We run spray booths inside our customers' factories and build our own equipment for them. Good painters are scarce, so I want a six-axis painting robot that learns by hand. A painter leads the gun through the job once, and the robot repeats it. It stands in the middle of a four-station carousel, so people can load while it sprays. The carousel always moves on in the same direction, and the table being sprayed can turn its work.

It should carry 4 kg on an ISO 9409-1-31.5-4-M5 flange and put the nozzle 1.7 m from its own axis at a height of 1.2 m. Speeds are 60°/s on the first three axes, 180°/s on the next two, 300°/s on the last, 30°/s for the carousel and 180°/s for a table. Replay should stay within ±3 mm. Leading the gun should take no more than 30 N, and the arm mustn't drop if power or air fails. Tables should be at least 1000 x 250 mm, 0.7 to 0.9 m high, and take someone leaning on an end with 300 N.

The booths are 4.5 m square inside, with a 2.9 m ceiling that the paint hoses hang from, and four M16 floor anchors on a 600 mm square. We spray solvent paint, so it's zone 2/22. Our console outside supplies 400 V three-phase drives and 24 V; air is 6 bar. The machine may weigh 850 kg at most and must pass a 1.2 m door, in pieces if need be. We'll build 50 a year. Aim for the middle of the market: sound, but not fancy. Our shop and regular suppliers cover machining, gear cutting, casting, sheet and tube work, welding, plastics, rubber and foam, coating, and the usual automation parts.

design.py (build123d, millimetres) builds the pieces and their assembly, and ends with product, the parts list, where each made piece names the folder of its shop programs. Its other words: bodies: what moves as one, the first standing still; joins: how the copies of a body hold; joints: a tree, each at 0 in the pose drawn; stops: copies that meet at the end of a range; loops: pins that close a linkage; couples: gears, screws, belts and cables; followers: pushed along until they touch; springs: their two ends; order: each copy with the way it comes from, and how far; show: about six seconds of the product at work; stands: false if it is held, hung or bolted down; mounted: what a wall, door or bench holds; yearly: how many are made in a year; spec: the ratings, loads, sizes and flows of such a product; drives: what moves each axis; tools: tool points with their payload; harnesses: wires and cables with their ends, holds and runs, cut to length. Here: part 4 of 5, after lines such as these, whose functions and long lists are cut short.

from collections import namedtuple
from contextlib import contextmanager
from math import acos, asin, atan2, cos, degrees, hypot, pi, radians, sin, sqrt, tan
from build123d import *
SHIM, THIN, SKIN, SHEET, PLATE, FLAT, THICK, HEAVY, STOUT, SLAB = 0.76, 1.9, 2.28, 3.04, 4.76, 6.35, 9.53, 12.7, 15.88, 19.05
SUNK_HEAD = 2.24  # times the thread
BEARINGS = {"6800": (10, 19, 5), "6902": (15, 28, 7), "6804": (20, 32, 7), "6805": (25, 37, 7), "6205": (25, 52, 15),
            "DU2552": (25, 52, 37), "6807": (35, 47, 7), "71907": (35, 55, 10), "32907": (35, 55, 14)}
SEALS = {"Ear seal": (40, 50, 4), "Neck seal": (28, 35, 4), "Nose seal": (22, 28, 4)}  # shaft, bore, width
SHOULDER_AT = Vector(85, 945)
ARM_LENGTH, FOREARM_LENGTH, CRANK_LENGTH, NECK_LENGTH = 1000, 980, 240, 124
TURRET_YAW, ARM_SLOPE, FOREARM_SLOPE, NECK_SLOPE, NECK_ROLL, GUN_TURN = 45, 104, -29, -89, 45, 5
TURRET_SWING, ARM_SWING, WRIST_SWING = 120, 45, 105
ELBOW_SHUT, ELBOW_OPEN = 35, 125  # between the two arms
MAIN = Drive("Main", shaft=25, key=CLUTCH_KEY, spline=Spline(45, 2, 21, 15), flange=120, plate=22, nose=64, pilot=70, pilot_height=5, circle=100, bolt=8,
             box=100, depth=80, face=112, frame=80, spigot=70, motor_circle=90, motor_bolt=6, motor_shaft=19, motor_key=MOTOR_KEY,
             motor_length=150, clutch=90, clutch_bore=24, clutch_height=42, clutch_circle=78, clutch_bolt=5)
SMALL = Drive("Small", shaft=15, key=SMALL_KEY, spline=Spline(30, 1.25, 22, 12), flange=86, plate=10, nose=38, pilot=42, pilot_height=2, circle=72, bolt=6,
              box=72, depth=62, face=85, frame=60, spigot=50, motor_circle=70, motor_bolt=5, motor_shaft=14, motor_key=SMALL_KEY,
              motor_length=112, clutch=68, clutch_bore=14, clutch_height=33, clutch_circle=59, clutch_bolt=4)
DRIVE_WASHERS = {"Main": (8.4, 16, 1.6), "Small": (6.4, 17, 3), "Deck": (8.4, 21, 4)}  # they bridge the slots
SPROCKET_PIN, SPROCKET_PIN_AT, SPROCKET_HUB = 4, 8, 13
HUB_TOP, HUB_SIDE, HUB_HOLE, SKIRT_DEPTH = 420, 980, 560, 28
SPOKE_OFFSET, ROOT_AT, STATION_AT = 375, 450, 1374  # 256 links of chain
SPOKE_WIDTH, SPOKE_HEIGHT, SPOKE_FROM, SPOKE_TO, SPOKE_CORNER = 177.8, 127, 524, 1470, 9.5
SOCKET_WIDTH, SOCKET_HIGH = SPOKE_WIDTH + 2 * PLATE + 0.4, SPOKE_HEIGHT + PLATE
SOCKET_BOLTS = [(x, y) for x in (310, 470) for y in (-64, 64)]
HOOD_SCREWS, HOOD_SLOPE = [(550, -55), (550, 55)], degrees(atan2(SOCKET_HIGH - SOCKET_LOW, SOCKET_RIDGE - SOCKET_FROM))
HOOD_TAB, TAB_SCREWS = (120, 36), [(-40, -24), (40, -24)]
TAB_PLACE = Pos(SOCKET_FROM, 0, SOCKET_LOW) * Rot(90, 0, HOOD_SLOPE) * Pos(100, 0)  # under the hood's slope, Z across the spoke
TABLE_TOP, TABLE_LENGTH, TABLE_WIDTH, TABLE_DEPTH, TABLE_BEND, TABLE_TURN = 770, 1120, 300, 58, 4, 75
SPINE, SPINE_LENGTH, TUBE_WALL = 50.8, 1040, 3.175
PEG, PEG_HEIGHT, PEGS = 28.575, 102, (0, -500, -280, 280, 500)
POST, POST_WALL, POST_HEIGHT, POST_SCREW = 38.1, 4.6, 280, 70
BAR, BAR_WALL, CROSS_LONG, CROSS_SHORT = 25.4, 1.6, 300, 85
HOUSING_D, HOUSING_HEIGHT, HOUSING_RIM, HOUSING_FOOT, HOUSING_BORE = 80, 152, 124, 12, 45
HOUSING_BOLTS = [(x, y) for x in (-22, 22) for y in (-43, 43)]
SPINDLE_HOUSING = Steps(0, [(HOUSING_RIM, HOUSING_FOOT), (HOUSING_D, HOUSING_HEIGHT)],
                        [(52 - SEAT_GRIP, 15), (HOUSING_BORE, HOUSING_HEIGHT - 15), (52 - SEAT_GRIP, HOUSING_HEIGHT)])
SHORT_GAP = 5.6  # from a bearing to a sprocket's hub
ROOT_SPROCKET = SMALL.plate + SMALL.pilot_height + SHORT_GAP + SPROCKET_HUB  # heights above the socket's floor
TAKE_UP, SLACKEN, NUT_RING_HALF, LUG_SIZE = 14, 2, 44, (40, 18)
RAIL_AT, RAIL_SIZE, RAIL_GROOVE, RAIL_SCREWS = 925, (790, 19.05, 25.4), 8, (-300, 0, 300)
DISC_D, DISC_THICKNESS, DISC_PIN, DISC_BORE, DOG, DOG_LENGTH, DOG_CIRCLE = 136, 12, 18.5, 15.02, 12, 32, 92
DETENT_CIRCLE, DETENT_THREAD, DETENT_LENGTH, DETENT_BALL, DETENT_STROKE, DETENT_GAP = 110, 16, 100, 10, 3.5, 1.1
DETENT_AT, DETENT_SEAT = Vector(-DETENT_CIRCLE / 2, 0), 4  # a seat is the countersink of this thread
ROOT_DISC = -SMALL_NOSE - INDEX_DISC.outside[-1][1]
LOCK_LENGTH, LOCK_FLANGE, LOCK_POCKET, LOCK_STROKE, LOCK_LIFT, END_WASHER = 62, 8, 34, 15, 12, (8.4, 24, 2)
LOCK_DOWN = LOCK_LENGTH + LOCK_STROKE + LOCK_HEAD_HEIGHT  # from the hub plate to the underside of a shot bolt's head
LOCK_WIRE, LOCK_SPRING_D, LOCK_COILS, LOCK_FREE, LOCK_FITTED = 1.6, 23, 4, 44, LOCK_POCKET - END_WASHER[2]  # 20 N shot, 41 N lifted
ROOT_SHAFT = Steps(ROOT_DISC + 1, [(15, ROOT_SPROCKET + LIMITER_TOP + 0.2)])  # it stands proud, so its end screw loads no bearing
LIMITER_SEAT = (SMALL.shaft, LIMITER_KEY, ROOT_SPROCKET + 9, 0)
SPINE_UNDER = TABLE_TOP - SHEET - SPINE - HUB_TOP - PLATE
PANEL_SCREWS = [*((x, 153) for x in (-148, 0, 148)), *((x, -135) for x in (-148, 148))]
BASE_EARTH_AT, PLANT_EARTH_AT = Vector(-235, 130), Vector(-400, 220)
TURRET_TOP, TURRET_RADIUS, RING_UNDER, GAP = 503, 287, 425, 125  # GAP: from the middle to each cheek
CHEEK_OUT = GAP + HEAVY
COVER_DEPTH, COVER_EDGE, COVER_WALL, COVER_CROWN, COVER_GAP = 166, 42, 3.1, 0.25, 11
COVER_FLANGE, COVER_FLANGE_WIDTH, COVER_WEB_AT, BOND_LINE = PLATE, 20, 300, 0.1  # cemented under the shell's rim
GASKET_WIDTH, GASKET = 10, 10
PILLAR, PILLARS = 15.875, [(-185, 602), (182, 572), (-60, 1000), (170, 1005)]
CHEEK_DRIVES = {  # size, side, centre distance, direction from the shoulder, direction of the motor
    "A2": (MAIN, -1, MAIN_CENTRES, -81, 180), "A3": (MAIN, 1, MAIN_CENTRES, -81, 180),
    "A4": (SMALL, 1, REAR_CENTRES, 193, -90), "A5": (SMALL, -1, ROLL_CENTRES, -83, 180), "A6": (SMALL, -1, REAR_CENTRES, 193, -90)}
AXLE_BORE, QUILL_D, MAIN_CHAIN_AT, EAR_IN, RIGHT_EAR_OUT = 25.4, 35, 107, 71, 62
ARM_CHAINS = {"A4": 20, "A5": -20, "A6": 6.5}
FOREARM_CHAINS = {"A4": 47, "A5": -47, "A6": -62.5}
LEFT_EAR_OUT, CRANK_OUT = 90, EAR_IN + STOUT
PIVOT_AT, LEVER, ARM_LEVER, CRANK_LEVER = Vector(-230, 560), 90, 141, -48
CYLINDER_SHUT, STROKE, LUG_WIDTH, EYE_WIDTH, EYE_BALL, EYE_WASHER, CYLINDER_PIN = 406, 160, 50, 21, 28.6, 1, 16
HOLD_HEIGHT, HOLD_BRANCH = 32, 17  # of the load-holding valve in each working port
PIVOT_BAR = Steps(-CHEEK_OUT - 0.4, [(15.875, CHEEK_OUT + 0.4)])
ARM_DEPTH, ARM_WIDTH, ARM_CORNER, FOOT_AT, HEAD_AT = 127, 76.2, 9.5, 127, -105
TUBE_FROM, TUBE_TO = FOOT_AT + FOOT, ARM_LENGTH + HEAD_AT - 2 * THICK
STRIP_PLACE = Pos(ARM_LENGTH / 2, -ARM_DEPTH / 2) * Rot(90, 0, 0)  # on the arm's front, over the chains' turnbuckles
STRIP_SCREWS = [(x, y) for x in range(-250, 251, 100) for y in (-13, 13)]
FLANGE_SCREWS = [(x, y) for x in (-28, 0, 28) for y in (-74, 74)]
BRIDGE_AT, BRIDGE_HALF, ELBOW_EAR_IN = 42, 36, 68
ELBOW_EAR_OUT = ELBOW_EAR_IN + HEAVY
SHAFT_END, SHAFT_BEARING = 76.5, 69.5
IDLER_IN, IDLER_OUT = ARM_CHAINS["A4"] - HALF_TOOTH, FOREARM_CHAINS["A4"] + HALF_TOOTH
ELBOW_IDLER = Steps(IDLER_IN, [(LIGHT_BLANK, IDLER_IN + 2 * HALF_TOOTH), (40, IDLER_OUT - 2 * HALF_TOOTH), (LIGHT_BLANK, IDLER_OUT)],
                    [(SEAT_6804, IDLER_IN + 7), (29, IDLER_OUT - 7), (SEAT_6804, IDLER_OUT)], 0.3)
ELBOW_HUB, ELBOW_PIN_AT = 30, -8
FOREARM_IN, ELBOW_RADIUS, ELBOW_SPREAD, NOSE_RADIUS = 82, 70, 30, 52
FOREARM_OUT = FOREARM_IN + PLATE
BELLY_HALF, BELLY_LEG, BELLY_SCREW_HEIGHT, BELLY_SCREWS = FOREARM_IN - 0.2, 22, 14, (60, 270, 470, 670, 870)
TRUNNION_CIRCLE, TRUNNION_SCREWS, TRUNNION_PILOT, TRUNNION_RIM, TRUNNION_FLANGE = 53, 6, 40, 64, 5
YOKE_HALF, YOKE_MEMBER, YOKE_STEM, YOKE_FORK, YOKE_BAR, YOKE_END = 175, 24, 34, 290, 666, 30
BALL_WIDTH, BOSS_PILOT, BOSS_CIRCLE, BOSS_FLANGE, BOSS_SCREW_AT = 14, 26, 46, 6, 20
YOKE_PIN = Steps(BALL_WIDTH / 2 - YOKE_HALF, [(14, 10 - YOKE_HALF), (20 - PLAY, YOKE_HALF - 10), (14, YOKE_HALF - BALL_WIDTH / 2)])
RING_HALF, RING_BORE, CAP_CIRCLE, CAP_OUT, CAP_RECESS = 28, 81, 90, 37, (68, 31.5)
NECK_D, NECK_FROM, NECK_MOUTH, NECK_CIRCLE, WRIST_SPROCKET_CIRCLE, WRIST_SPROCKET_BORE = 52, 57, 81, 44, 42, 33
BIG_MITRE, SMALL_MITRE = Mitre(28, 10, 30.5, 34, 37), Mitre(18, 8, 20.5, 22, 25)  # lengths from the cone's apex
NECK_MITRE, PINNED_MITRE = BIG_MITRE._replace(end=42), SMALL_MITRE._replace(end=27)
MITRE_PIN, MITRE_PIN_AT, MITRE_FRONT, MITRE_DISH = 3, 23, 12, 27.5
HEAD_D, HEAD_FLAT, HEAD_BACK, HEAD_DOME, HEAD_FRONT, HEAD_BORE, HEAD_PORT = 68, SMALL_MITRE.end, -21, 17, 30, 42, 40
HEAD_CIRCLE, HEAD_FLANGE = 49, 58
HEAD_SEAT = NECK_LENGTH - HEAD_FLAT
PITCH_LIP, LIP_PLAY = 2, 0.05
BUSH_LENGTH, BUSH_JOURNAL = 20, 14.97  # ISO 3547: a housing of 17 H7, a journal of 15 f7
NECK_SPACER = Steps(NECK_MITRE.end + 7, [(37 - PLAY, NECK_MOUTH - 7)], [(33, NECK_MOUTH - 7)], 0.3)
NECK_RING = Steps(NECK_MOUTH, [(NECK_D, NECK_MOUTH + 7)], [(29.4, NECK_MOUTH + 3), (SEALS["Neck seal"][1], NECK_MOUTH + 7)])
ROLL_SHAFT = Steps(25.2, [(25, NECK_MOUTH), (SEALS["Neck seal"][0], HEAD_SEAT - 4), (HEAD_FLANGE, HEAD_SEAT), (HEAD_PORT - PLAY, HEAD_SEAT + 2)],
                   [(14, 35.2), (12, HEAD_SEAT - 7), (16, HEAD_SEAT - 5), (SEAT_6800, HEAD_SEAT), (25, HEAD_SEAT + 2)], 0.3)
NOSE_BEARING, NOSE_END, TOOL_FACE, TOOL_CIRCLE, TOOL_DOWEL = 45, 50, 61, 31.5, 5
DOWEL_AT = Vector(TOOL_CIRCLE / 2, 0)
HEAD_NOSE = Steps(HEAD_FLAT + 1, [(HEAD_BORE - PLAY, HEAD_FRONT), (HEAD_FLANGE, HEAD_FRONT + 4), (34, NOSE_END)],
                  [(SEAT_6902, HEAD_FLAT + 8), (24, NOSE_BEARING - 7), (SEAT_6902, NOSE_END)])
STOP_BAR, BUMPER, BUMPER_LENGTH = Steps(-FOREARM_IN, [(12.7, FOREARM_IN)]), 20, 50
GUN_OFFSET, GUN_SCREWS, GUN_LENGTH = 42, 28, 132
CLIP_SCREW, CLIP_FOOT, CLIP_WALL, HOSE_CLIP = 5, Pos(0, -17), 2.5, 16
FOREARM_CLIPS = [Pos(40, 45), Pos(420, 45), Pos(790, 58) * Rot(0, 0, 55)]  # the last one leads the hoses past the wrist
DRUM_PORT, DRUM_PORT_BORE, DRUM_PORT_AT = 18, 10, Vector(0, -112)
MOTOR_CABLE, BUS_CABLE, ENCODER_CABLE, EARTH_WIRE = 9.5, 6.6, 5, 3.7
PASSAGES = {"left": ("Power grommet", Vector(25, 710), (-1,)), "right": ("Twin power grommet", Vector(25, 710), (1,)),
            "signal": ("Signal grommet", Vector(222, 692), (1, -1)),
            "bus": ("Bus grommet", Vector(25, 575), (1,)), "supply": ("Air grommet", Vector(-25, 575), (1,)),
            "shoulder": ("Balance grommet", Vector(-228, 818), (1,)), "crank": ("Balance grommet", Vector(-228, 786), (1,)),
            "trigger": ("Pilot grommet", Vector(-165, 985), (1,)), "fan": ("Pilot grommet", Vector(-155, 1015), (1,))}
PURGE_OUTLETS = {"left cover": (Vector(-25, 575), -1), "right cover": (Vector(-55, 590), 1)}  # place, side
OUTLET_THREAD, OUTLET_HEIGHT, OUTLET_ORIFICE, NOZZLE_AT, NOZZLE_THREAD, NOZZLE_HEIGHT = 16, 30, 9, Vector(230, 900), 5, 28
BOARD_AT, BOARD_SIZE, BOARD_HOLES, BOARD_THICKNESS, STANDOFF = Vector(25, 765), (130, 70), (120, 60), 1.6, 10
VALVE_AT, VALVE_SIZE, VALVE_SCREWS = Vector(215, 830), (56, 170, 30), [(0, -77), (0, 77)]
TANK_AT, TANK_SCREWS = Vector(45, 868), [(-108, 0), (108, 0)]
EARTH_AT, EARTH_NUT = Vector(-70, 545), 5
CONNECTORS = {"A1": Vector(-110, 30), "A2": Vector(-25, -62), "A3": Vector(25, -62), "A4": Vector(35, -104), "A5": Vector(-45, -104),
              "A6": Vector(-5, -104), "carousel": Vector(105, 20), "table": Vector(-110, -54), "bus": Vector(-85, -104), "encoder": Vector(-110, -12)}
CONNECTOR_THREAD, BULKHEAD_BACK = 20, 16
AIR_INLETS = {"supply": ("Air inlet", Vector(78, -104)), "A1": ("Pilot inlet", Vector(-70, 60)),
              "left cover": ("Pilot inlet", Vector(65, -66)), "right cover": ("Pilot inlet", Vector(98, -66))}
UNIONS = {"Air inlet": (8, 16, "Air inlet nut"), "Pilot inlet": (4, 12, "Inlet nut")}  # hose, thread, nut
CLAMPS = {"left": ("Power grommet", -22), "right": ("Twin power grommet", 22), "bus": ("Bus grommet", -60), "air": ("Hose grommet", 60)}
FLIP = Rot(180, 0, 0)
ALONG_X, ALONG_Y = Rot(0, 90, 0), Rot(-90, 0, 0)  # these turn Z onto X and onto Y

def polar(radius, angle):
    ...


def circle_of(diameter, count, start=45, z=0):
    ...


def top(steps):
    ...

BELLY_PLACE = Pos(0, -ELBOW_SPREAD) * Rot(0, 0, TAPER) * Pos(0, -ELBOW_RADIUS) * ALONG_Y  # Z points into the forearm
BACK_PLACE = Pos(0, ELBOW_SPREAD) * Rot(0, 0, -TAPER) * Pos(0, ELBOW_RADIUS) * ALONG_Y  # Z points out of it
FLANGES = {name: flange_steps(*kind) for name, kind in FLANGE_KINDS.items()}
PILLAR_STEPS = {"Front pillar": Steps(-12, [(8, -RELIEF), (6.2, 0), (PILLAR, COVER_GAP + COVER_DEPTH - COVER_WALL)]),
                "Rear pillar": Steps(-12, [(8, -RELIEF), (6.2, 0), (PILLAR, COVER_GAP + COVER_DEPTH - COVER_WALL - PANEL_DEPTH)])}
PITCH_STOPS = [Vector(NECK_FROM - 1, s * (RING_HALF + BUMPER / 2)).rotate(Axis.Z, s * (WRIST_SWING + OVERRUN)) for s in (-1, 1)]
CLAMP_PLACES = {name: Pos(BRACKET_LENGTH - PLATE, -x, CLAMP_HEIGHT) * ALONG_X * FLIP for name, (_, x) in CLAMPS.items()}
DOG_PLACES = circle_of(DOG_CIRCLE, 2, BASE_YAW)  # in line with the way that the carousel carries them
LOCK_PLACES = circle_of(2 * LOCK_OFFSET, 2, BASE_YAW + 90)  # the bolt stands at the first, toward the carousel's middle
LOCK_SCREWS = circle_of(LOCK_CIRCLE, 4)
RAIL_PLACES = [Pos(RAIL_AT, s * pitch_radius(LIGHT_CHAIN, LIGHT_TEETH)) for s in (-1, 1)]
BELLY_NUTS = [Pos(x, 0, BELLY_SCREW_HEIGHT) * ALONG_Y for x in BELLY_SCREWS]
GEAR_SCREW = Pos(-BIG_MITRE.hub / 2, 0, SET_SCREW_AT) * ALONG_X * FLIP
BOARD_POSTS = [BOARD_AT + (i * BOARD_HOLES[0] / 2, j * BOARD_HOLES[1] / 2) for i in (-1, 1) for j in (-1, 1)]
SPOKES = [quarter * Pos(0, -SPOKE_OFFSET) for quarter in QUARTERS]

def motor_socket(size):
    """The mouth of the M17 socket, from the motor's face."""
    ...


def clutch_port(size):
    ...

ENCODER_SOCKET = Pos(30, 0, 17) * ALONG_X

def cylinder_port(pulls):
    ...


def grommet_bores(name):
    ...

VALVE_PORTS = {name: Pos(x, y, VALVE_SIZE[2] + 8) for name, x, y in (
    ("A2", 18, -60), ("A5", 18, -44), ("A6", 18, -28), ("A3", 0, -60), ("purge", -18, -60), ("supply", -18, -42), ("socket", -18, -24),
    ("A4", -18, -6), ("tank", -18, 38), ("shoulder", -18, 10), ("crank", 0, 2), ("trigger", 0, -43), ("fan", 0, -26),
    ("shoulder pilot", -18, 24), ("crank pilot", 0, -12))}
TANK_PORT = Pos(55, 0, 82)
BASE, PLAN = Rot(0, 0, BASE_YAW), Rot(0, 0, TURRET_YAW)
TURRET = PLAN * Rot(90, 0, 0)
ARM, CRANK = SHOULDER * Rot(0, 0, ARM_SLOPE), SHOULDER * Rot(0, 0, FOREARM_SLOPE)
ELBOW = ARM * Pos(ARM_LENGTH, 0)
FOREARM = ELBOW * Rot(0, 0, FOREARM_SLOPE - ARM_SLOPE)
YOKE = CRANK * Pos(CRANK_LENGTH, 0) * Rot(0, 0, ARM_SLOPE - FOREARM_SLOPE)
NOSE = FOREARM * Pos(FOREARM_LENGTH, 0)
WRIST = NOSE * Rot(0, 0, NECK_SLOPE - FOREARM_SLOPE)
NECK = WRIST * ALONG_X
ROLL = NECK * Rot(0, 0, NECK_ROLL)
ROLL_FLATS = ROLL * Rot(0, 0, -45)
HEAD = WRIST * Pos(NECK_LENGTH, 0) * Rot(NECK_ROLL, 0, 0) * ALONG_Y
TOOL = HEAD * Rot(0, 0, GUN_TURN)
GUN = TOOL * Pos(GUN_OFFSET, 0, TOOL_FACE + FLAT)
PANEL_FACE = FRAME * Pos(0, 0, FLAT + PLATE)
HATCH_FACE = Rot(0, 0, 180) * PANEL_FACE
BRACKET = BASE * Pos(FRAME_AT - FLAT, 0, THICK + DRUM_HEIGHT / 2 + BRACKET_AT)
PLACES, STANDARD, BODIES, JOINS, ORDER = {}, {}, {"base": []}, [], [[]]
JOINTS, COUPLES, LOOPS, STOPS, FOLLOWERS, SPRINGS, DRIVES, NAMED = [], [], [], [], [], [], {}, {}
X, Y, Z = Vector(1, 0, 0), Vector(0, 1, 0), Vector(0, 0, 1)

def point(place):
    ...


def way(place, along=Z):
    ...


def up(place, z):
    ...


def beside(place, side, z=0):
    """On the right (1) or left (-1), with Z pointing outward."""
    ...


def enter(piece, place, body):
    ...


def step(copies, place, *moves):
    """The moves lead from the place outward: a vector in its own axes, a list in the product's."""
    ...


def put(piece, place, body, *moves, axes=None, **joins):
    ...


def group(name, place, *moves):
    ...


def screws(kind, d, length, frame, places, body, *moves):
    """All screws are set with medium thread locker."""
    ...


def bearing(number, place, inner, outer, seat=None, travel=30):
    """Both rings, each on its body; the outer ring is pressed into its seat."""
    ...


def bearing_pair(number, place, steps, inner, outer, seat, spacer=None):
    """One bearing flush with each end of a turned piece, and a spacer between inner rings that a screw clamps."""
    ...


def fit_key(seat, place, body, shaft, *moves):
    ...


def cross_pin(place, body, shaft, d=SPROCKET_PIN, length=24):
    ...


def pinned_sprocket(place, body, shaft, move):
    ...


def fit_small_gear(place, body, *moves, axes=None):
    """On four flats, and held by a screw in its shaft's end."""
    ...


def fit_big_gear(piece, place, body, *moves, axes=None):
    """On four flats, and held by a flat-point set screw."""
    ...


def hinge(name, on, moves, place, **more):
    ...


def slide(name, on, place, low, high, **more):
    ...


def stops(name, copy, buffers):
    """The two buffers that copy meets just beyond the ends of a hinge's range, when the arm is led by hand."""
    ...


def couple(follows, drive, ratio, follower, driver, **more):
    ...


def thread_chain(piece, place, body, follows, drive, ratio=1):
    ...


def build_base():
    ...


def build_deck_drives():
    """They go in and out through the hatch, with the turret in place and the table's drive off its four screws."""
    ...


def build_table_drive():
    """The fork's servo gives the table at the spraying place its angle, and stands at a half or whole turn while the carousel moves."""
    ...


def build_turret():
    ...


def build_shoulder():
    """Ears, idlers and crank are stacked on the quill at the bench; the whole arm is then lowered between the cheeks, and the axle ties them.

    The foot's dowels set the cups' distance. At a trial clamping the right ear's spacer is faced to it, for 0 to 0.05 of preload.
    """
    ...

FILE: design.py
def build_balancers():
    """The left cylinder pulls the lower arm upright; the right one pushes the crank, and so the forearm, up."""
    pivot, NAMED["eyes"] = TURRET * Pos(PIVOT_AT), []
    for s, name, link, angle, face in ((-1, "shoulder", "lower arm", ARM_SLOPE + ARM_LEVER, LEFT_EAR_OUT - SLAB),
                                       (1, "crank", "crank", FOREARM_SLOPE + CRANK_LEVER, EAR_IN)):
        span = SHOULDER_AT + polar(LEVER, angle) - PIVOT_AT
        barrel = up(pivot, s * (face - EYE_WASHER - EYE_WIDTH / 2)) * Rot(0, 0, degrees(atan2(span.Y, span.X)))
        eye, out = barrel * Pos(span.length, 0), span.length - CYLINDER_SHUT
        with group(f"{name} balancer", TURRET, -30 * Y, -450 * X):
            cylinder = enter("Balance cylinder", barrel, f"{name} cylinder")
            step([cylinder, enter("Piston rod", eye, f"{name} piston"), enter("Rod eye ball", eye, link)], barrel)
            put("Breather", barrel * cylinder_port(pulls=s > 0), f"{name} cylinder")  # in the idle port
            port = barrel * cylinder_port(pulls=s < 0)
            NAMED[name, "valve"] = put("Holding valve", port, f"{name} cylinder"), port
        put("Pivot spacer", beside(pivot, s), "turret", -100 * X)
        NAMED["eyes"].append((beside(eye, -s), link))
        hinge(f"{name} cylinder", "turret", f"{name} cylinder", barrel, range=[-25, 25])
        slide(f"{name} piston", f"{name} cylinder", eye * ALONG_X, -out, STROKE - out)
        LOOPS.append({"between": [f"{name} piston", link], "at": point(eye), "axis": way(eye)})
    put("Pivot sleeve", pivot, "turret", -100 * X)
    put("Pivot bar", pivot, "turret", 280 * Z)
    for s in (-1, 1):
        put("End washer", beside(pivot, s, top(PIVOT_BAR)), "turret")
        screws("Cap", 8, 16, beside(pivot, s, top(PIVOT_BAR) + 2), [(0, 0)], "turret")

def build_elbow():
    with group("elbow head", ARM, 60 * X):
        flange = put("Head flange", ELBOW * Pos(HEAD_AT - THICK, 0) * ALONG_X, "lower arm")
        bridge = put("Head bridge", ELBOW * Pos(0, BRIDGE_AT) * ALONG_Y, "lower arm", weld=flange)
        for z in (-ARM_WIDTH / 2, ARM_WIDTH / 2 - THICK):
            put("Head gusset", up(ELBOW, z), "lower arm", -60 * Y, weld=[flange, bridge])
        ears = {s: put("Elbow ear", beside(ELBOW * Rot(0, 0, 90), s, ELBOW_EAR_IN), "lower arm", weld=bridge) for s in (-1, 1)}
        for s, ear in ears.items():
            bearing("71907", beside(ELBOW, s, ELBOW_EAR_OUT - BEARINGS["71907"][2]), "forearm", "lower arm", ear)
    screws("Cap", 6, 18, ARM * Pos(TUBE_TO, 0) * ALONG_X * FLIP, FLANGE_SCREWS, "lower arm", 30 * Z, 400 * X)
    body, line, rings = "A6 elbow idler", ELBOW * Rot(0, 0, -90), []
    for s, axis in ((1, "A4"), (-1, "A5")):
        name = f"{axis} elbow idler"
        with group(name, line, 80 * X):
            NAMED[name] = put("Elbow idler", beside(line, s), name)
            rings += bearing_pair("6804", beside(line, s), ELBOW_IDLER, body, name, NAMED[name], "Elbow spacer")
        hinge(name, "forearm", name, up(ELBOW, s * IDLER_OUT))  # it runs on the elbow shaft, which turns in the forearm
    outer = up(line, FOREARM_CHAINS["A6"])
    NAMED[body], NAMED["A6 outer sprocket"] = put("Elbow sprocket", line, body, 80 * X), put("Sprocket", outer, body, 80 * X)
    put("Shim 20", up(line, -IDLER_OUT - 1), body, 80 * X)
    shaft = put("Elbow shaft", line, body, 170 * Z, press=rings)  # its thin end leads, and picks the stack up
    put("Short spacer", up(line, -SHAFT_BEARING), body, -40 * Z)
    cross_pin(up(line, ELBOW_PIN_AT), body, shaft, length=28)
    cross_pin(up(outer, SPROCKET_PIN_AT), body, shaft)
    hinge(body, "forearm", body, ELBOW)
    NAMED["elbow shaft"] = shaft


def build_head():
    """The hollow roll shaft with the inner shaft, the greased head and the tool flange. Gives the roll shaft, and the inner one's place."""
    inner = NECK * Rot(0, 0, 180 / SMALL_MITRE.teeth)
    hollow = put("Roll shaft", ROLL_FLATS, "head")
    put("Neck bush", up(ROLL, ROLL_SHAFT.start), "head", -20 * Z, press=hollow)
    ring = bearing("6800", up(ROLL, HEAD_SEAT - BEARINGS["6800"][2]), "inner shaft", "head", hollow)
    put("Inner shaft", inner, "inner shaft", 100 * Z, press=ring)
    driver = fit_small_gear(up(inner, NECK_LENGTH) * FLIP, "inner shaft", -20 * Z)
    put("Wrist head", HEAD, "head", 40 * X)
    screws("Sunk", 3, 10, up(ROLL, HEAD_SEAT - 4) * FLIP, circle_of(HEAD_CIRCLE, 4), "head", 100 * Z)
    with group("tool spindle", HEAD):
        nose = put("Head nose", HEAD, "head")
        width = BEARINGS["6902"][2]
        rings = [bearing("6902", up(HEAD, NOSE_BEARING - width), "tool", "head", nose)]
        put("Nose spacer", HEAD, "tool", -30 * Z)
        rings.append(bearing("6902", up(HEAD, HEAD_NOSE.start + width) * FLIP, "tool", "head", nose))
        put("Nose seal", up(HEAD, NOSE_END - SEALS["Nose seal"][2]), "head", press=nose)
        flange = NAMED["flange"] = put("Tool flange", TOOL, "tool", press=rings)
        put("Shim 10", up(TOOL, HEAD_FLAT), "tool", -20 * Z)
        driven = fit_small_gear(TOOL, "tool", -20 * Z)
    for place in circle_of(HEAD_CIRCLE, 4):
        screws("Sunk", 3, 10, up(HEAD, HEAD_FRONT + 4), [place], "head", 12 * Z, place.position * 2)
    hinge("inner shaft", "head", "inner shaft", up(NECK, HEAD_SEAT))
    couple("inner shaft", "A6 gun turn", 1, driver, driven)
    return hollow, inner


def build_wrist():
    left = WRIST * FLIP
    ring = put("Pitch ring", WRIST, "pitch ring")
    rings = [bearing("6805", up(NECK, NECK_MITRE.end), "head", "pitch ring", ring, 60)]
    put("Neck spacer", NECK, "pitch ring")
    rings.append(bearing("6805", up(NECK, top(NECK_SPACER)), "head", "pitch ring", ring))
    mouth = put("Neck ring", NECK, "pitch ring")
    put("Neck seal", up(NECK, top(NECK_RING) - SEALS["Neck seal"][2]), "pitch ring", press=mouth)
    screws("Sunk", 3, 14, NECK, circle_of(NECK_CIRCLE, 4, z=top(NECK_RING)), "pitch ring")
    with group("head", NECK, 90 * Z):
        hollow, inner = build_head()
    JOINS.extend([inside, hollow, "press"] for inside in rings)
    roll_gear = fit_big_gear("Neck mitre gear", ROLL_FLATS, "head", -31 * X, 80 * Z, axes=WRIST)
    neck_gear = fit_small_gear(inner, "inner shaft", -16 * X, 80 * Z, axes=WRIST)
    with group("roll input", left, 15 * Z, -2 * X, 105 * Z):  # the shaft's collar passes beside the inner shaft's screw
        cap = put("Roll cap", left, "pitch ring")
        inside = bearing("6805", up(left, BIG_MITRE.end + BEARINGS["6805"][2]) * FLIP, "roll sleeve", "pitch ring", cap)
        sleeve = NAMED["roll sleeve"] = put("Roll sleeve", left, "roll sleeve", press=inside)
        put("Sleeve bush", up(left, IDLER_OUT - BUSH_LENGTH), "roll sleeve", press=sleeve)
        sleeve_gear = fit_big_gear("Big mitre gear", left, "roll sleeve", -20 * Z)
        put("Sealing plug", up(left * GEAR_SCREW, 26), "pitch ring", press=cap)
        with group("wrist shaft", WRIST, 100 * Z):
            across = NAMED["wrist cross shaft"] = put("Wrist shaft", WRIST, "wrist shaft")
            shaft_gear = put("Pinned mitre gear", left, "wrist shaft", 80 * Z)
            cross_pin(up(left, MITRE_PIN_AT), "wrist shaft", across, MITRE_PIN, 20)
    with group("pitch input", WRIST):
        cap = put("Pitch cap", WRIST, "pitch ring")
        inside = bearing("6902", up(WRIST, IDLER_OUT - BEARINGS["6902"][2]), "wrist shaft", "pitch ring", cap)
        NAMED["A4 wrist pitch"] = put("Pitch sprocket", up(WRIST, FOREARM_CHAINS["A4"]), "pitch ring")
        screws("Button", 4, 12, WRIST, circle_of(WRIST_SPROCKET_CIRCLE, 4, z=IDLER_OUT + PITCH_LIP), "pitch ring")
    JOINS.append([inside, across, "press"])
    for s in (-1, 1):
        screws("Cap", 4, 16, beside(WRIST, s, CAP_OUT), circle_of(CAP_CIRCLE, 4), "pitch ring")
    NAMED["wrist shaft"] = pinned_sprocket(up(WRIST, FOREARM_CHAINS["A6"]), "wrist shaft", across, -40 * Z)
    put("Short spacer", up(left, SHAFT_BEARING - SHORT_GAP), "wrist shaft")
    put("Long spacer", up(WRIST, IDLER_OUT), "wrist shaft")
    hinge("A4 wrist pitch", "forearm", "pitch ring", WRIST, range=[FOREARM_SLOPE - NECK_SLOPE + s * WRIST_SWING for s in (-1, 1)])
    NAMED["pitch ring"] = ring
    hinge("A5 neck roll", "pitch ring", "head", up(NECK, NECK_MOUTH), range=[-180 - NECK_ROLL, 180 - NECK_ROLL])
    hinge("A6 gun turn", "head", "tool", HEAD, range=[-180 - GUN_TURN, 180 - GUN_TURN])
    hinge("roll sleeve", "pitch ring", "roll sleeve", up(WRIST, FOREARM_CHAINS["A5"]))
    hinge("wrist shaft", "roll sleeve", "wrist shaft", WRIST)  # it turns in the sleeve as the inner shaft does in the neck
    couple("roll sleeve", "A5 neck roll", 1, sleeve_gear, roll_gear)
    couple("wrist shaft", "inner shaft", 1, shaft_gear, neck_gear)


def build_forearm():
    def fit_trunnions(place, shaft_body, shaft, name):
        for s in (-1, 1):
            with group(f"{name} trunnion {s + 2}", beside(place, s)):
                trunnion = put("Trunnion", beside(place, s), "forearm")
                ring = bearing("6902", beside(place, s, SHAFT_END) * FLIP, shaft_body, "forearm", trunnion)
                put("Trunnion shim", beside(place, s, FOREARM_OUT), "forearm", -30 * Z)
            JOINS.append([ring, shaft, "press"])
            screws("Button", 4, 10, beside(place, s, FOREARM_OUT + TRUNNION_FLANGE), circle_of(TRUNNION_CIRCLE, TRUNNION_SCREWS, 0), "forearm")

    pin_at, back = FOREARM * Pos(CRANK_LENGTH, 0), FOREARM * BACK_PLACE
    with group("forearm", FOREARM, -82 * X, 160 * Y):
        skin = put("Forearm skin", FOREARM, "forearm")
        put("Forearm side", up(FOREARM, FOREARM_IN), "forearm", weld=skin)
        put("Forearm side", up(FOREARM, -FOREARM_OUT), "forearm", -60 * Z, weld=skin)
        for place in FOREARM_CLIPS:
            put("Clinch nut", beside(back * place * CLIP_FOOT, -1, SKIN), "forearm", 220 * Z, press=skin)
        with group("wrist", FOREARM, -135 * X, -130 * Y):
            build_wrist()
        fit_trunnions(NOSE, "wrist shaft", NAMED["wrist cross shaft"], "wrist")
        bumpers = []
        for k, place in enumerate(NOSE * Pos(stop) for stop in PITCH_STOPS):
            with group(f"pitch stop {k + 1}", NOSE, Vector(-60, -10), -120 * Y):
                bar = put("Stop bar", place, "forearm")
                bumpers.append(put("Bumper", up(place, -BUMPER_LENGTH / 2), "forearm", 120 * Z, press=bar))
            for s in (-1, 1):
                screws("Button", 4, 12, beside(place, s, FOREARM_OUT), [(0, 0)], "forearm")
    stops("A4 wrist pitch", NAMED["pitch ring"], bumpers)
    fit_trunnions(FOREARM, "A6 elbow idler", NAMED["elbow shaft"], "elbow")
    # The angle between the arms; the forearm's slope is kept between FOREARM_LOWEST and FOREARM_HIGHEST too, by the crank's buffer.
    # With the lower arm leaning back as drawn, that one stops the forearm before the elbow is fully open
    hinge("A3 elbow", "lower arm", "forearm", ELBOW, range=[angle - (180 + FOREARM_SLOPE - ARM_SLOPE) for angle in (ELBOW_SHUT, ELBOW_OPEN)])
    stops("A3 elbow", NAMED["ear", 1], NAMED["elbow buffers"])
    for axis, z in ARM_CHAINS.items():
        thread_chain("Arm chain", up(ARM, z), "lower arm", f"{axis} shoulder idler", f"{axis} elbow idler")
    put("Arm cover", ARM * STRIP_PLACE, "lower arm", 3 * Z, -20 * X, 500 * Y)
    screws("Button", 4, 8, up(ARM * STRIP_PLACE, SHEET), STRIP_SCREWS, "lower arm", 12 * Z, 500 * Y)
    NAMED["A6 elbow idler"] = NAMED["A6 outer sprocket"]
    for axis, driven in (("A4", "A4 wrist pitch"), ("A5", "roll sleeve"), ("A6", "wrist shaft")):
        thread_chain("Forearm chain", up(FOREARM, FOREARM_CHAINS[axis]), "forearm", f"{axis} elbow idler", driven)
    belly = FOREARM * BELLY_PLACE
    with group("belly cover", belly, -24 * Z, Vector(150, 0, -160), 450 * X):
        cover = put("Belly cover", belly, "forearm")
        for place in BELLY_NUTS:
            for s in (-1, 1):
                put("Clinch nut", beside(belly * place, s, SKIN - BELLY_HALF), "forearm", 5 * Z, way(belly, 30 * Z), press=cover)
    for s in (-1, 1):
        screws("Button", 5, 10, belly, [beside(place, s, FOREARM_OUT) for place in BELLY_NUTS], "forearm")
        put("Pin boss", beside(pin_at, s, FOREARM_OUT), "forearm")
        screws("Button", 4, 10, beside(pin_at, s, FOREARM_OUT + BOSS_FLANGE), circle_of(BOSS_CIRCLE, 4), "forearm")
    put("Yoke pin", pin_at, "forearm", 320 * Z)
    for s in (-1, 1):
        screws("Set", 6, 6, beside(pin_at, s, FOREARM_OUT + BOSS_SCREW_AT) * ALONG_X, [(0, 0, YOKE_PIN.outside[1][0] / 2 + 6)], "forearm")
    eyes = [(YOKE * FLIP, "crank"), *((beside(YOKE * Pos(ARM_LENGTH, 0) * Rot(0, 0, 180), s, YOKE_HALF), "forearm") for s in (-1, 1))]
    with group("yoke", YOKE, -40 * Y, Vector(-300, -260)):
        put("Yoke", YOKE * ALONG_Y, "yoke")
        for k, (place, link) in enumerate(eyes):
            with group(f"rod end {k + 1}", place, -30 * X):
                step([enter("Rod end", place, "yoke"), enter("Rod end ball", place, link)], place)
                put("Lock nut", up(place * ALONG_X, YOKE_END - 5), "yoke")
    for place, link in eyes:
        screws("Cap", 10, 35, up(place, BALL_WIDTH / 2), [(0, 0)], link, 36 * Z, 150 * Y)
    hinge("yoke", "forearm", "yoke", pin_at, range=[-90, 30])
    LOOPS.append({"between": ["yoke", "crank"], "at": point(YOKE), "axis": way(YOKE)})
    NAMED["hose clips"] = [put("Hose clip", back * place, "forearm") for place in FOREARM_CLIPS]
    screws("Button", CLIP_SCREW, 8, up(back, CLIP_WALL), [place * CLIP_FOOT for place in FOREARM_CLIPS], "forearm")
    put("Dowel", up(TOOL * Pos(DOWEL_AT), TOOL_FACE - 7), "tool", press=NAMED["flange"])
    with group("gun", TOOL):
        put("Gun bracket", up(TOOL, TOOL_FACE), "tool")
        NAMED["gun"] = put("Spray gun", GUN, "tool")
        screws("Cap", 6, 16, beside(GUN, -1, FLAT), circle_of(GUN_SCREWS, 2, 90), "tool")
    screws("Cap", 5, 14, TOOL, circle_of(TOOL_CIRCLE, 4, z=TOOL_FACE + FLAT), "tool")


def build_electrics():
    right = up(TURRET, CHEEK_OUT)
    for name, (piece, place, sides) in PASSAGES.items():
        for s in sides:
            NAMED[name, s] = put(piece, beside(TURRET * Pos(place), s, CHEEK_OUT), "turret", press=NAMED["cheek", s])
    for place in BOARD_POSTS:
        put("Standoff", right * Pos(place), "turret")
    NAMED["board"] = put("Junction board", up(right * Pos(BOARD_AT), STANDOFF), "turret")
    screws("Cap", 3, 6, up(right, STANDOFF + BOARD_THICKNESS), BOARD_POSTS, "turret")
    NAMED["valves"] = put("Valve block", right * Pos(VALVE_AT), "turret")
    screws("Cap", 6, 40, up(right * Pos(VALVE_AT), VALVE_SIZE[2]), VALVE_SCREWS, "turret")
    NAMED["nozzle"] = put("Purge nozzle", beside(TURRET * Pos(NOZZLE_AT), -1, CHEEK_OUT), "turret")
    NAMED["tank"] = put("Air tank", right * Pos(TANK_AT), "turret")
    screws("Cap", 6, 16, up(right * Pos(TANK_AT), 4), TANK_SCREWS, "turret")
    with group("connector panel", PANEL_FACE, 240 * Z):
        panel = put("Connector panel", up(PANEL_FACE, -PLATE), "base")
        bracket = put("Cable bracket", BRACKET, "base", 60 * X, weld=panel)
        for name, place in CONNECTORS.items():
            NAMED["connector", name] = put("Signal connector" if name in ("bus", "encoder") else "Connector", PANEL_FACE * Pos(place), "base")
            put("Connector nut", beside(PANEL_FACE * Pos(place), -1, PLATE), "base")
        for name, (piece, place) in AIR_INLETS.items():
            NAMED["inlet", name] = put(piece, PANEL_FACE * Pos(place), "base")
            put(UNIONS[piece][2], beside(PANEL_FACE * Pos(place), -1, PLATE), "base")
        for name, (piece, _) in CLAMPS.items():
            NAMED["clamp", name] = put(piece, BRACKET * CLAMP_PLACES[name], "base", press=bracket)
    screws("Button", 6, 10, PANEL_FACE, PANEL_SCREWS, "base")
    NAMED["earth"] = put("Earth stud", right * Pos(EARTH_AT), "turret")  # the cables are laid now, through the open hatch
    hatch = put("Hatch", up(HATCH_FACE, -PLATE), "base", 520 * Z)
    screws("Button", 6, 10, HATCH_FACE, PANEL_SCREWS, "base")
    NAMED["drum grommet"] = put("Drum grommet", HATCH_FACE * Pos(DRUM_PORT_AT), "base", 12 * Z, press=hatch)


def build_covers():
    """The turret stays open between its covers for the arm and the yoke; the booth's interlocked door is the guard."""
    for s, piece in ((1, "Right cover"), (-1, "Left cover")):
        put("Cover gasket", up(TURRET, s * (CHEEK_OUT + GASKET / 2) - GASKET / 2), "turret", s * 200 * Z, glue=NAMED["cheek", s])
        ends = []
        for x, y in PILLARS:
            name, place = "Front pillar" if x > 0 else "Rear pillar", beside(TURRET * Pos(x, y), s, CHEEK_OUT)
            put(name, place, "turret")
            ends.append(up(place, top(PILLAR_STEPS[name]) + COVER_WALL))
        rim = up(TURRET, s * (CHEEK_OUT + COVER_GAP))
        with group(piece.lower(), rim, s * 200 * Z):
            shell = put(piece, rim, "turret")
            put("Cover flange", up(rim, -s * BOND_LINE - COVER_FLANGE * (s > 0)), "turret", -s * 60 * Z, glue=shell)  # solvent cement
        step([enter("Cover washer", place, "turret") for place in ends], ends[0])
        screws("Button", 6, 16, Location(), [up(place, 1.6) for place in ends], "turret")


def build_lock(k):
    """Its screws are tightened with the bolt in a notch. Gives how far the bolt has yet to rise to free the table."""
    body, lift = f"lock {k + 1}", LOCK_LIFT * (k == SPRAYING)
    place = SPOKES[k] * Pos(ROOT_AT, 0, HUB_TOP - HEAVY) * LOCK_PLACES[0]
    seat = up(place, lift - LOCK_FITTED)
    with group(body, place, -40 * Z, 250 * X):
        put("Lock guide", place, "carousel")
        NAMED["bolt", k] = put("Lock bolt", up(place, lift - LOCK_DOWN), body, -60 * Z)  # greased
        put("End washer", up(seat, -END_WASHER[2]), body)
        screws("Cap", 8, 16, seat, [(0, 0)], body, 40 * Z)
        spring = put("Lifted lock spring" if lift else "Lock spring", seat, "carousel")
    screws("Cap", 6, 20, up(place, -LOCK_FLANGE) * FLIP, LOCK_SCREWS, "carousel", 110 * Z, 250 * X)
    slide(body, "carousel", up(place, -LOCK_LENGTH), -lift, LOCK_STROKE - lift)
    SPRINGS.append({"copy": spring, "from": [body, point(seat)], "to": ["carousel", point(place)]})
    return {body: LOCK_LIFT - lift}


def build_station(k):
    floor, root, table = up(SPOKES[k], HUB_TOP + PLATE), f"root shaft {k + 1}", f"table {k + 1}"
    inner, outer = floor * Pos(ROOT_AT, 0), floor * Pos(STATION_AT, 0)
    with group(f"spoke {k + 1}", floor, 30 * Z, 200 * X):
        socket = put("Spoke socket", up(floor, -PLATE), "carousel")
        spoke = put("Spoke", up(floor, SPOKE_HEIGHT / 2), "carousel", 80 * X, weld=socket)
        lug = outer * Plane((NUT_RING_HALF + TAKE_UP, 0, SPOKE_HEIGHT - PLATE), -Y, X).location
        put("Tension lug", lug, "carousel", weld=spoke)  # welded at its two ends
        for place in RAIL_PLACES:
            put("Chain rail", up(floor * place, PLATE), "carousel", 960 * X)
            screws("Button", 5, 16, floor * place * FLIP, [(x, 0) for x in RAIL_SCREWS], "carousel")
    screws("Cap", 10, 16, floor, SOCKET_BOLTS, "carousel", 160 * Z, 300 * X)
    with group(root, floor, 280 * Z, 300 * X):
        housing = put("Small drive flange", inner, "carousel")
        rings = bearing_pair("6902", inner, FLANGES["Small drive flange"], root, "carousel", housing)
        shaft = put("Root shaft", inner, root, 150 * Z, press=rings)
    screws("Cap", SMALL.bolt, 25, inner, circle_of(SMALL.circle, 4, z=SMALL.plate), "carousel", 160 * Z, 300 * X)
    put("Short spacer", up(inner, SMALL.plate + SMALL.pilot_height), root)
    fit_key(LIMITER_SEAT, inner, root, shaft, 8 * Z, way(floor, 130 * Z))
    NAMED[root] = enter("Limiter wheel", up(inner, ROOT_SPROCKET), root)
    step([enter("Limiter hub", up(inner, ROOT_SPROCKET), root), NAMED[root]], floor, 130 * Z)
    put("Small drive washer", up(inner, top(ROOT_SHAFT)), root)
    screws("Cap", 6, 16, up(inner, top(ROOT_SHAFT) + DRIVE_WASHERS["Small"][2]), [(0, 0)], root, 80 * Z)
    unlocked = build_lock(k)
    under, plunger = up(inner, ROOT_DISC), f"detent {k + 1}"
    with group(f"index disc {k + 1}", floor, -30 * Z, 250 * X):
        index = put("Index disc", under, root)
        NAMED["dogs", k] = [put("Dog", up(under * place, DISC_THICKNESS) * FLIP, root, press=index) for place in DOG_PLACES]
    cross_pin(up(under, DISC_PIN), root, shaft)
    seat = up(under * Pos(DETENT_AT), DISC_THICKNESS)
    ball = enter("Detent ball", up(seat, DETENT_BALL / sqrt(2) - SUNK_HEAD * DETENT_SEAT / 2), plunger)
    step([enter("Detent", up(seat, DETENT_GAP), "carousel"), ball], floor, 240 * Z)  # it also earths the table, through the chain
    slide(plunger, "carousel", seat, 0, DETENT_STROKE)
    FOLLOWERS.append({"joint": plunger, "between": [ball, index], "toward": -1})
    with group(f"spindle housing {k + 1}", floor):
        housing = put("Spindle housing", up(outer, SPOKE_HEIGHT), "carousel")
        rings = bearing_pair("6205", up(outer, SPOKE_HEIGHT), SPINDLE_HOUSING, table, "carousel", housing)
        felt = put("Felt ring", up(outer, SPOKE_HEIGHT + HOUSING_HEIGHT), "carousel", glue=housing)  # it keeps paint out, and damps the table
    put("Nut ring", up(outer, SPOKE_HEIGHT - PLATE - HEAVY), "carousel", -25 * Z, 170 * X)
    screws("Cap", 8, 30, up(outer, SPOKE_HEIGHT + HOUSING_FOOT), HOUSING_BOLTS, "carousel")
    screws("Cap", 6, 35, up(lug, THICK), [(0, HEAVY / 2)], "carousel", 70 * Z)
    deck = SPOKES[k] * Pos(STATION_AT, 0, TABLE_TOP) * Rot(0, 0, TABLE_TURN)
    with group(table, floor, 300 * Z):
        spine = put("Table spine", up(deck, -SHEET - SPINE / 2), table)
        disc = put("Drag disc", up(outer, SPINE_UNDER - FLAT), table, -60 * Z, weld=spine)
        spindle = put("Spindle", outer, table, -60 * Z, weld=spine, press=rings)
        tray = put("Table", deck * FLIP, table, -70 * Z, weld=spine)
        for x in PEGS:
            put("Peg", deck * Pos(x, 0), table, weld=tray)
    NAMED[table] = pinned_sprocket(up(outer, ROOT_SPROCKET), table, spindle, -18 * Z)
    hinge(root, "carousel", root, inner, holds_by=[ball, index], after=unlocked)
    hinge(table, "carousel", table, outer, holds_by=[felt, disc], after=unlocked)
    thread_chain("Spoke chain", up(inner, ROOT_SPROCKET), "carousel", root, table)
    put("Spoke plug", floor * Pos(SPOKE_TO, 0, SPOKE_HEIGHT / 2), "carousel", 40 * X, press=spoke)
    tab = up(floor, -PLATE) * TAB_PLACE
    with group(f"hood {k + 1}", floor, 140 * Z):
        hood = put("Hood", up(floor, -PLATE), "carousel")
        for z in (PLATE - SOCKET_WIDTH / 2, SOCKET_WIDTH / 2 - 2 * PLATE):
            put("Hood tab", up(tab, z), "carousel", -60 * Y, weld=hood)
    for s in (-1, 1):
        screws("Button", 5, 10, tab, [beside(Pos(x, y), s, SOCKET_WIDTH / 2) for x, y in TAB_SCREWS], "carousel")
    screws("Button", 5, 8, up(floor, SPOKE_HEIGHT + THIN), HOOD_SCREWS, "carousel")
    cross = up(deck, POST_HEIGHT + BAR / 2)
    with group(f"fixture {k + 1}", floor, 130 * Z):
        post = put("Fixture post", deck, table)
        bar = put("Long bar", cross, table, weld=post)
        for s in (-1, 1):
            put("Short bar", cross * Pos(0, s * (BAR + CROSS_SHORT) / 2) * Rot(0, 0, 90), table, weld=bar)
    screws("Set", 5, 5, up(deck, POST_SCREW) * ALONG_X, [(0, 0, PEG / 2 + 5)], table)
    if k != LOADING:
        put("Primed panel" if k == WAITING else "Painted panel", up(cross, BAR / 2), table, rests=bar)


SPRAYING, WAITING, LOADING = 1, 2, 3  # the stations ahead of the robot, on its left and behind it
for build in (build_base, build_turret, build_deck_drives, build_balancers, build_shoulder, build_elbow, build_forearm, build_electrics, build_covers):
    build()
for station in range(len(SPOKES)):
    build_station(station)
build_table_drive()


# Rails, all from the console: servo phases from eight amplifiers on 3 x 400 V (750 W: 2 A, 6 A peak; 200 W: 0.7 A, 2 A peak);
# 24 V 4 A for the brakes; 24 V 0.25 A, fused on the junction board, for encoders and pressure switches; air at 6 bar.
# Each motor has its own 630 V connector with a leading earth pin, and a hybrid cable: phases and earth, a screened brake pair and a
# screened, twisted feedback pair, all screens on the shells. The joint encoders share one RS-485 bus through the junction board;
# A1's has its own connector. The console's trigger and fan outputs pass the board to their solenoid valves; the mains fuses are in the console.
# Stop: the clutch air passes two valves in series, each fed on both poles by one channel of the console's stop, so either one vents it;
# brakes and clutches close by their springs. ENGAGED reports that the air is off, and the console tries each valve alone before teaching.
# A1's clutch has its own inlet, from a like pair of valves in the console.
# Balancers: each circuit has its own pressure switch, FLOAT_A2 and FLOAT_A3. The clutches are released, and PILOT holds the check valves in the
# cylinders' ports open, only while both report; a lost hose, a regulator turned down or a stop shuts the air into the cylinders.
# Explosion protection: motors, encoders, valves and connectors are Ex parts. Both covers are gasketed and pressurised with clean air (Ex pzc),
# and each cable and hose has its own bore in a grommet. The air leaves by an outlet valve, whose tap is piped to a switch in the console:
# 250 Pa there proves 48 l/min. The turret gets current after 6 minutes of that flow, five times a cover's 53 l, and only while it lasts.
# Earth: the booth's conductor goes to the outer stud, and a wire joins base and turret. The gun is earthed by its conductive hoses,
# the carousel by a brush on its ring.
# The teaching handle, with trigger and enabling switch, is pinned to the gun's bracket for teaching only, and has its own lead to the console.
MOTOR_CORES = [("U", "black", 2), ("V", "brown", 2), ("W", "grey", 2), ("PE", "green-yellow", 0), ("BRAKE+", "red 0.34 mm2", 0.4),
               ("BRAKE-", "blue 0.34 mm2", 0.4), ("DATA+", "white 0.14 mm2", 0.05), ("DATA-", "violet 0.14 mm2", 0.05)]
ENCODER_CORES = [("+24V", "brown"), ("BUS_A", "white"), ("GND", "blue"), ("BUS_B", "black")]
AIR_CORES = [("RELEASE_A", "grey"), ("RETURN_A", "pink"), ("RELEASE_B", "green"), ("RETURN_B", "yellow"), ("FLOAT_A2", "orange"), ("FLOAT_A3", "red-blue"),
             ("ENGAGED", "grey-pink"), ("PILOT", "white-green"), ("TRIGGER", "red"), ("FAN", "violet")]
BUS_CORES = [("VIN", "brown"), ("GND", "blue"), ("BUS_A", "white"), ("BUS_B", "black"), *AIR_CORES]

VALVE_CORES = [("+24V", "brown"), ("GND", "blue"), *AIR_CORES]
BOARD_PLUGS = {"bus": ("J1", -36.5, -24, BUS_CORES), "A3": ("J2", -9, -24, ENCODER_CORES), "A4": ("J3", -38, 24, ENCODER_CORES),
               "A2": ("J4", 9, -24, ENCODER_CORES), "A5": ("J5", 27, -24, ENCODER_CORES), "A6": ("J6", 45, -24, ENCODER_CORES),
               "valve": ("J7", 38, 24, VALVE_CORES)}
CEILING = 2900  # the booth's
CUT = {  # free length of each run
    "A2 drive": [155, 800, 235], "A3 drive": [155, 800, 235], "A4 drive": [145, 800, 215], "A5 drive": [150, 800, 180], "A6 drive": [145, 800, 215],
    "Bus": [165, 668, 355], "Earth": [175, 690, 140], "A1 drive": [455], "Carousel drive": [440], "Table drive": [600, 106],
    "A1 lead": [420], "A2 lead": [320, 270, 400], "A3 lead": [235], "A4 lead": [220], "A5 lead": [300, 270, 390], "A6 lead": [275, 270, 530],
    "Valve lead": [260], "Air supply": [157, 40, 630, 520, 165, 610, 170, 620], "Tank air": [195], "Purge air": [145, 270, 270],
    "A1 clutch air": [440], "A2 clutch air": [145, 270, 320], "A3 clutch air": [290], "A4 clutch air": [385],
    "A5 clutch air": [185, 270, 305], "A6 clutch air": [220, 270, 520],
    "Shoulder balance air": [570, 330], "Crank balance air": [580, 285], "Shoulder pilot air": [555, 335], "Crank pilot air": [565, 290],
    "Gun hoses": [2240, 384, 385, 900, 595, 285, 1490, 605, 280, 1420]}
HARNESSES = []


def spots(frame, *places, side=1):
    return [point(frame * Pos(x, y, side * z)) for x, y, z in places]


def end(copy, by, place, **more):
    return {"on": copy, "by": by, "at": point(place), "out": way(place), **more}


def hold(copy, place):
    return {"by": copy, "at": point(place), "along": way(place)}


def passage(name, side, k=0):
    piece, place, _ = PASSAGES[name]
    return hold(NAMED[name, side], beside(TURRET * Pos(place), side, CHEEK_OUT - 4) * grommet_bores(piece)[k])


def clamp(name, k=0):
    return hold(NAMED["clamp", name], up(BRACKET * CLAMP_PLACES[name], -4) * grommet_bores(CLAMPS[name][0])[k])


def motor_end(axis, toward):
    unit = DRIVES[axis]
    mouth = unit["seat"] * motor_socket(unit["size"])
    aim = (mouth.inverse() * Pos(Vector(toward))).position
    return end(unit["motor"][0], "M17 8", mouth, exit=way(mouth, Vector(aim.X, aim.Y).normalized()), keyed="by the cable's length")


def encoder_end(axis):
    return end(DRIVES[axis]["encoder"], "M8 4", DRIVES[axis]["end"] * ENCODER_SOCKET, keyed="any order: one bus")


def clutch_end(axis):
    return end(DRIVES[axis]["clutch"], "fitting", DRIVES[axis]["out"] * clutch_port(DRIVES[axis]["size"]))


def valve_end(port, by="fitting"):
    return end(NAMED["valves"], by, up(TURRET * Pos(VALVE_AT), CHEEK_OUT) * VALVE_PORTS[port])


def board_end(name):
    return {"board": NAMED["board"], "ref": BOARD_PLUGS[name][0], "keyed": "encoders in any order; the valve's plug is red"}


def panel_end(name, by="M17 8"):
    return end(NAMED["connector", name], by, beside(PANEL_FACE * Pos(CONNECTORS[name]), -1, BULKHEAD_BACK), keyed="coded inserts")


def inlet_end(name):
    return end(NAMED["inlet", name], "fitting", beside(PANEL_FACE * Pos(AIR_INLETS[name][1]), -1, BULKHEAD_BACK))


def outlet_end(name):
    place, side = PURGE_OUTLETS[name]
    return end(NAMED["outlet", name], "fitting", beside(TURRET * Pos(place), -side, OUTLET_HEIGHT - GAP))


def earth_end(name, foot):
    stud = up(foot, EARTH_NUT)
    return {"on": NAMED[name], "by": "ring M6", "at": point(stud), "out": way(stud, X), "row": way(stud)}


def motor_cable(axis):
    """Torsion grade, for 360 degrees a metre."""
    phase = 2 if DRIVES[axis]["size"] is MAIN else 0.7
    return {"kind": "8x0.75 screened robot cable, hybrid, brake and feedback pairs each twisted and screened", "d": MOTOR_CABLE, "from": f"{axis} panel", "to": axis,
            "cores": [[net if net == "PE" else f"{axis}_{net}", str(pin), str(pin), colour, min(amps, phase)]
                      for pin, (net, colour, amps) in enumerate(MOTOR_CORES, 1)]}


def signal_cable(start, stop, cores):
    size, d = (0.25, ENCODER_CABLE) if cores is ENCODER_CORES else (0.14, BUS_CABLE)
    return {"kind": f"{len(cores)}x{size} screened robot cable, twisted pairs", "d": d, "from": start, "to": stop,
            "cores": [[net, str(pin), str(pin), colour, 0.5 if cores is BUS_CORES and pin < 3 else 0.2] for pin, (net, colour) in enumerate(cores, 1)]}


def hose(start, stop, d, kind="PU hose"):
    return {"kind": f"blue conductive {kind}", "d": d, "from": start, "to": stop, "colour": "blue"}


def harness(name, ends, runs, cables, holds=None, tied=0, **more):
    """A run is its two ends with the points between them that the fitter leads it through; so many of the first are tied bundles."""
    runs = [[run[0], length, *run[1:]] for run, length in zip(runs, CUT[name])]
    runs[:tied] = [{"via": run, "cover": "ties"} for run in runs[:tied]]
    HARNESSES.append({"name": name, "after": NAMED["earth"], "ends": ends, "holds": holds or {}, "cables": cables, "runs": runs, **more})


def air_line(name, start, stop, d, *points):
    harness(name, {"a": start, "b": stop}, [["a", *points, "b"]], [hose("a", "b", d)])


def wire_motors():
    """The turret's cables hang untied along its axis, from the clamps at the base's floor to the glands in the cheeks."""
    for axis, name, k, fan in (("A2", "left", 0, 14), ("A5", "left", 2, 0), ("A6", "left", 1, -14), ("A3", "right", 0, 8), ("A4", "right", 1, -8)):
        s = CHEEK_DRIVES[axis][1]
        gland = passage(name, s, k)
        rise = spots(BASE, (fan - 15, -s * 22, 100 - fan), (fan + 18, -s * 22, 180))
        rise += spots(TURRET, (22 + fan, 400, 20), (25 + fan, 600, 22), (25 + fan, 682, 55), side=s)
        harness(f"{axis} drive", {f"{axis} panel": panel_end(axis), axis: motor_end(axis, gland["at"])},
                [[f"{axis} panel", "clamp"], ["clamp", *rise, "cheek"], ["cheek", axis]], [motor_cable(axis)], {"clamp": clamp(name, k), "cheek": gland})
    harness("Bus", {"panel": panel_end("bus", "M12 17"), "board": board_end("bus")},
            [["panel", "clamp"], ["clamp", *spots(BASE, (-25, 58, 90), (-5, 35, 185)), *spots(TURRET, (-5, 350, -5), (0, 490, 35), (22, 562, 80)), "cheek"],
             ["cheek", *spots(TURRET, (22, 590, 230), (5, 650, 270), (-10, 720, 240)), "board"]],
            [signal_cable("panel", "board", BUS_CORES)], {"clamp": clamp("bus"), "cheek": passage("bus", 1)})
    harness("Earth", {"base": earth_end("base earth", up(BASE * Pos(BASE_EARTH_AT) * Rot(0, 0, -45), THICK)),
                      "turret": earth_end("earth", up(TURRET * Pos(EARTH_AT), CHEEK_OUT))},
            [["base", *spots(BASE, (-195, 106, 42), (-160, 80, 68)), "clamp"],
             ["clamp", *spots(BASE, (-8, 60, 92), (40, 40, 175)), *spots(TURRET, (45, 350, -5), (40, 500, 45), (22, 562, 82)), "cheek"],
             ["cheek", *spots(TURRET, (0, 555, 180)), "turret"]],
            [], {"clamp": clamp("bus", 1), "cheek": passage("bus", 1, 1)}, wires=[["PE", "base.1", "turret.1", "2.5 mm2 green-yellow flex"]])
    for axis, points in (("A1", spots(BASE, (-80, 110, 198), (60, 112, 192))), ("carousel", spots(BASE, (-80, -105, 190), (60, -103, 188)))):
        harness(f"{axis.title()} drive", {f"{axis} panel": panel_end(axis), axis: motor_end(axis, points[-1])}, [[f"{axis} panel", *points, axis]], [motor_cable(axis)])
    port = up(HATCH_FACE * Pos(DRUM_PORT_AT), -2)
    harness("Table drive", {"table panel": panel_end("table"), "table": {**motor_end("table", point(port)), "fitted_in_place": True, "after": "@table drive stand"}},
            [["table panel", *spots(BASE, (-60, 115, 112), (90, 95, 78), (200, 15, 64)), "port"], ["port", "table"]], [motor_cable("table")],
            {"port": {**hold(NAMED["drum grommet"], port), "after": NAMED["drum grommet"]}})
    harness("A1 lead", {"panel": panel_end("encoder", "M12 4"), "encoder": encoder_end("A1")},
            [["panel", *spots(BASE, (-80, 118, 163), (60, 122, 163), (95, 150, 172)), "encoder"]], [signal_cable("panel", "encoder", ENCODER_CORES)])


def cross_over(name, k, start, stop, cable, right, left):
    """From the right cover to the left one, through the two signal grommets' bores that face each other."""
    harness(name, {"a": start, "b": stop}, [["a", *spots(TURRET, *right), "in"], ["in", "out"], ["out", *spots(TURRET, *left, side=-1), "b"]], [cable],
            {"in": passage("signal", 1, k), "out": passage("signal", -1, -k)})


def wire_sensors():
    for name, points, far in (("A3", [(15, 715, 263), (30, 660, 293)], encoder_end("A3")), ("A4", [(-45, 787, 243), (-105, 792, 260)], encoder_end("A4")),
                              ("valve", [(90, 792, 255), (170, 803, 268)], valve_end("socket", "M12 12"))):
        harness(f"{name.title()} lead", {"board": board_end(name), "far": far}, [["board", *spots(TURRET, *points), "far"]],
                [signal_cable("board", "far", BOARD_PLUGS[name][3])])
    for axis, k, y, left in (("A2", 5, 690, [(205, 688, 258), (130, 703, 293), (55, 703, 297), (35, 665, 298)]),
                             ("A5", 0, 702, [(205, 702, 237), (110, 718, 262), (35, 718, 262), (12, 750, 260)]),
                             ("A6", 2, 714, [(215, 735, 225), (170, 805, 258), (40, 815, 260), (-95, 802, 260)])):
        cross_over(f"{axis} lead", k, board_end(axis), encoder_end(axis), signal_cable("a", "b", ENCODER_CORES),
                   [(BOARD_AT.X + BOARD_PLUGS[axis][1] + 30, 735, 220), (190, y, 220)], left)


def pipe_air():
    rise = spots(BASE, (-40, -55, 95), (-22, -30, 200))
    ends, hoses = {"inlet": inlet_end("supply"), "valve": valve_end("supply")}, [hose("inlet", "valve", 8)]
    runs = [["inlet", "gather"], ["gather", "clamp"], ["clamp", *rise, *spots(TURRET, (-25, 380, 15), (-25, 510, 40)), "cheek"],
            ["cheek", *spots(TURRET, (-22, 585, 250), (0, 650, 285), (45, 712, 277), (160, 775, 250)), "valve"]]
    for name, (_, s) in PURGE_OUTLETS.items():
        ends.update({f"{name} inlet": inlet_end(name), name: outlet_end(name)})
        runs += [[f"{name} inlet", "gather"], ["clamp", *rise, *spots(TURRET, (-36, 380, 10), (-36, 520, 25), side=s), name]]
        hoses.append(hose(f"{name} inlet", name, 4))
    gather = up(BRACKET * CLAMP_PLACES["air"], 36)
    harness("Air supply", ends, runs, hoses, {"gather": {"at": point(gather), "along": way(gather)}, "clamp": clamp("air"), "cheek": passage("supply", 1)})
    air_line("A1 clutch air", inlet_end("A1"), clutch_end("A1"), 4, *spots(BASE, (-80, 115, 225), (60, 130, 217), (80, 160, 217)))
    air_line("A3 clutch air", valve_end("A3"), clutch_end("A3"), 4, *spots(TURRET, (190, 755, 237), (90, 712, 253), (55, 665, 261)))
    air_line("A4 clutch air", valve_end("A4"), clutch_end("A4"), 4, *spots(TURRET, (165, 822, 223), (0, 820, 226), (-112, 825, 226)))
    air_line("Tank air", valve_end("tank"), end(NAMED["tank"], "fitting", up(TURRET * Pos(TANK_AT), CHEEK_OUT) * TANK_PORT), 6, *spots(TURRET, (150, 868, 267)))
    for axis, k, right, left in (("A2", 1, (231, 735, 205), [(205, 698, 225), (130, 703, 255), (68, 690, 261), (55, 658, 261)]),
                                 ("A5", 6, (236, 730, 216), [(200, 700, 195), (110, 725, 223), (50, 735, 226), (38, 762, 226)]),
                                 ("A6", 4, (222, 735, 228), [(210, 735, 200), (160, 828, 220), (20, 830, 226), (-110, 828, 226)])):
        cross_over(f"{axis} clutch air", k, valve_end(axis), clutch_end(axis), hose("a", "b", 4), [right], left)
    nozzle = end(NAMED["nozzle"], "fitting", beside(TURRET * Pos(NOZZLE_AT), -1, CHEEK_OUT + NOZZLE_HEIGHT))
    cross_over("Purge air", 3, valve_end("purge"), nozzle, hose("a", "b", 4), [(205, 735, 205)], [(222, 740, 190), (230, 860, 205)])
    for name, y, inside in (("shoulder", 840, [(-228, 826, 30), (-205, 862, -40), (-160, 850, -60)]),
                            ("crank", 812, [(-240, 780, 55), (-290, 735, 40), (-295, 690, 55)])):
        valve, port = NAMED[name, "valve"]
        for k, (line, outlet, d, mouth) in enumerate((("balance", name, 6, Pos(0, HOLD_BRANCH, HOLD_HEIGHT - 8)), ("pilot", f"{name} pilot", 4, Pos(0, 0, HOLD_HEIGHT)))):
            outside = spots(up(TURRET, -8 * k), (165, y, 243), (-50, y - 15, 243), (-190, PASSAGES[name][1].Y, 230))
            harness(f"{name.title()} {line} air", {"valve": valve_end(outlet), "cylinder": end(valve, "fitting", port * mouth)},
                    [["valve", *outside, "cheek"], ["cheek", *spots(TURRET * Pos(-8 * k, 8 * k), *inside), "cylinder"]], [hose("valve", "cylinder", d)],
                    {"cheek": passage(name, 1, k)})
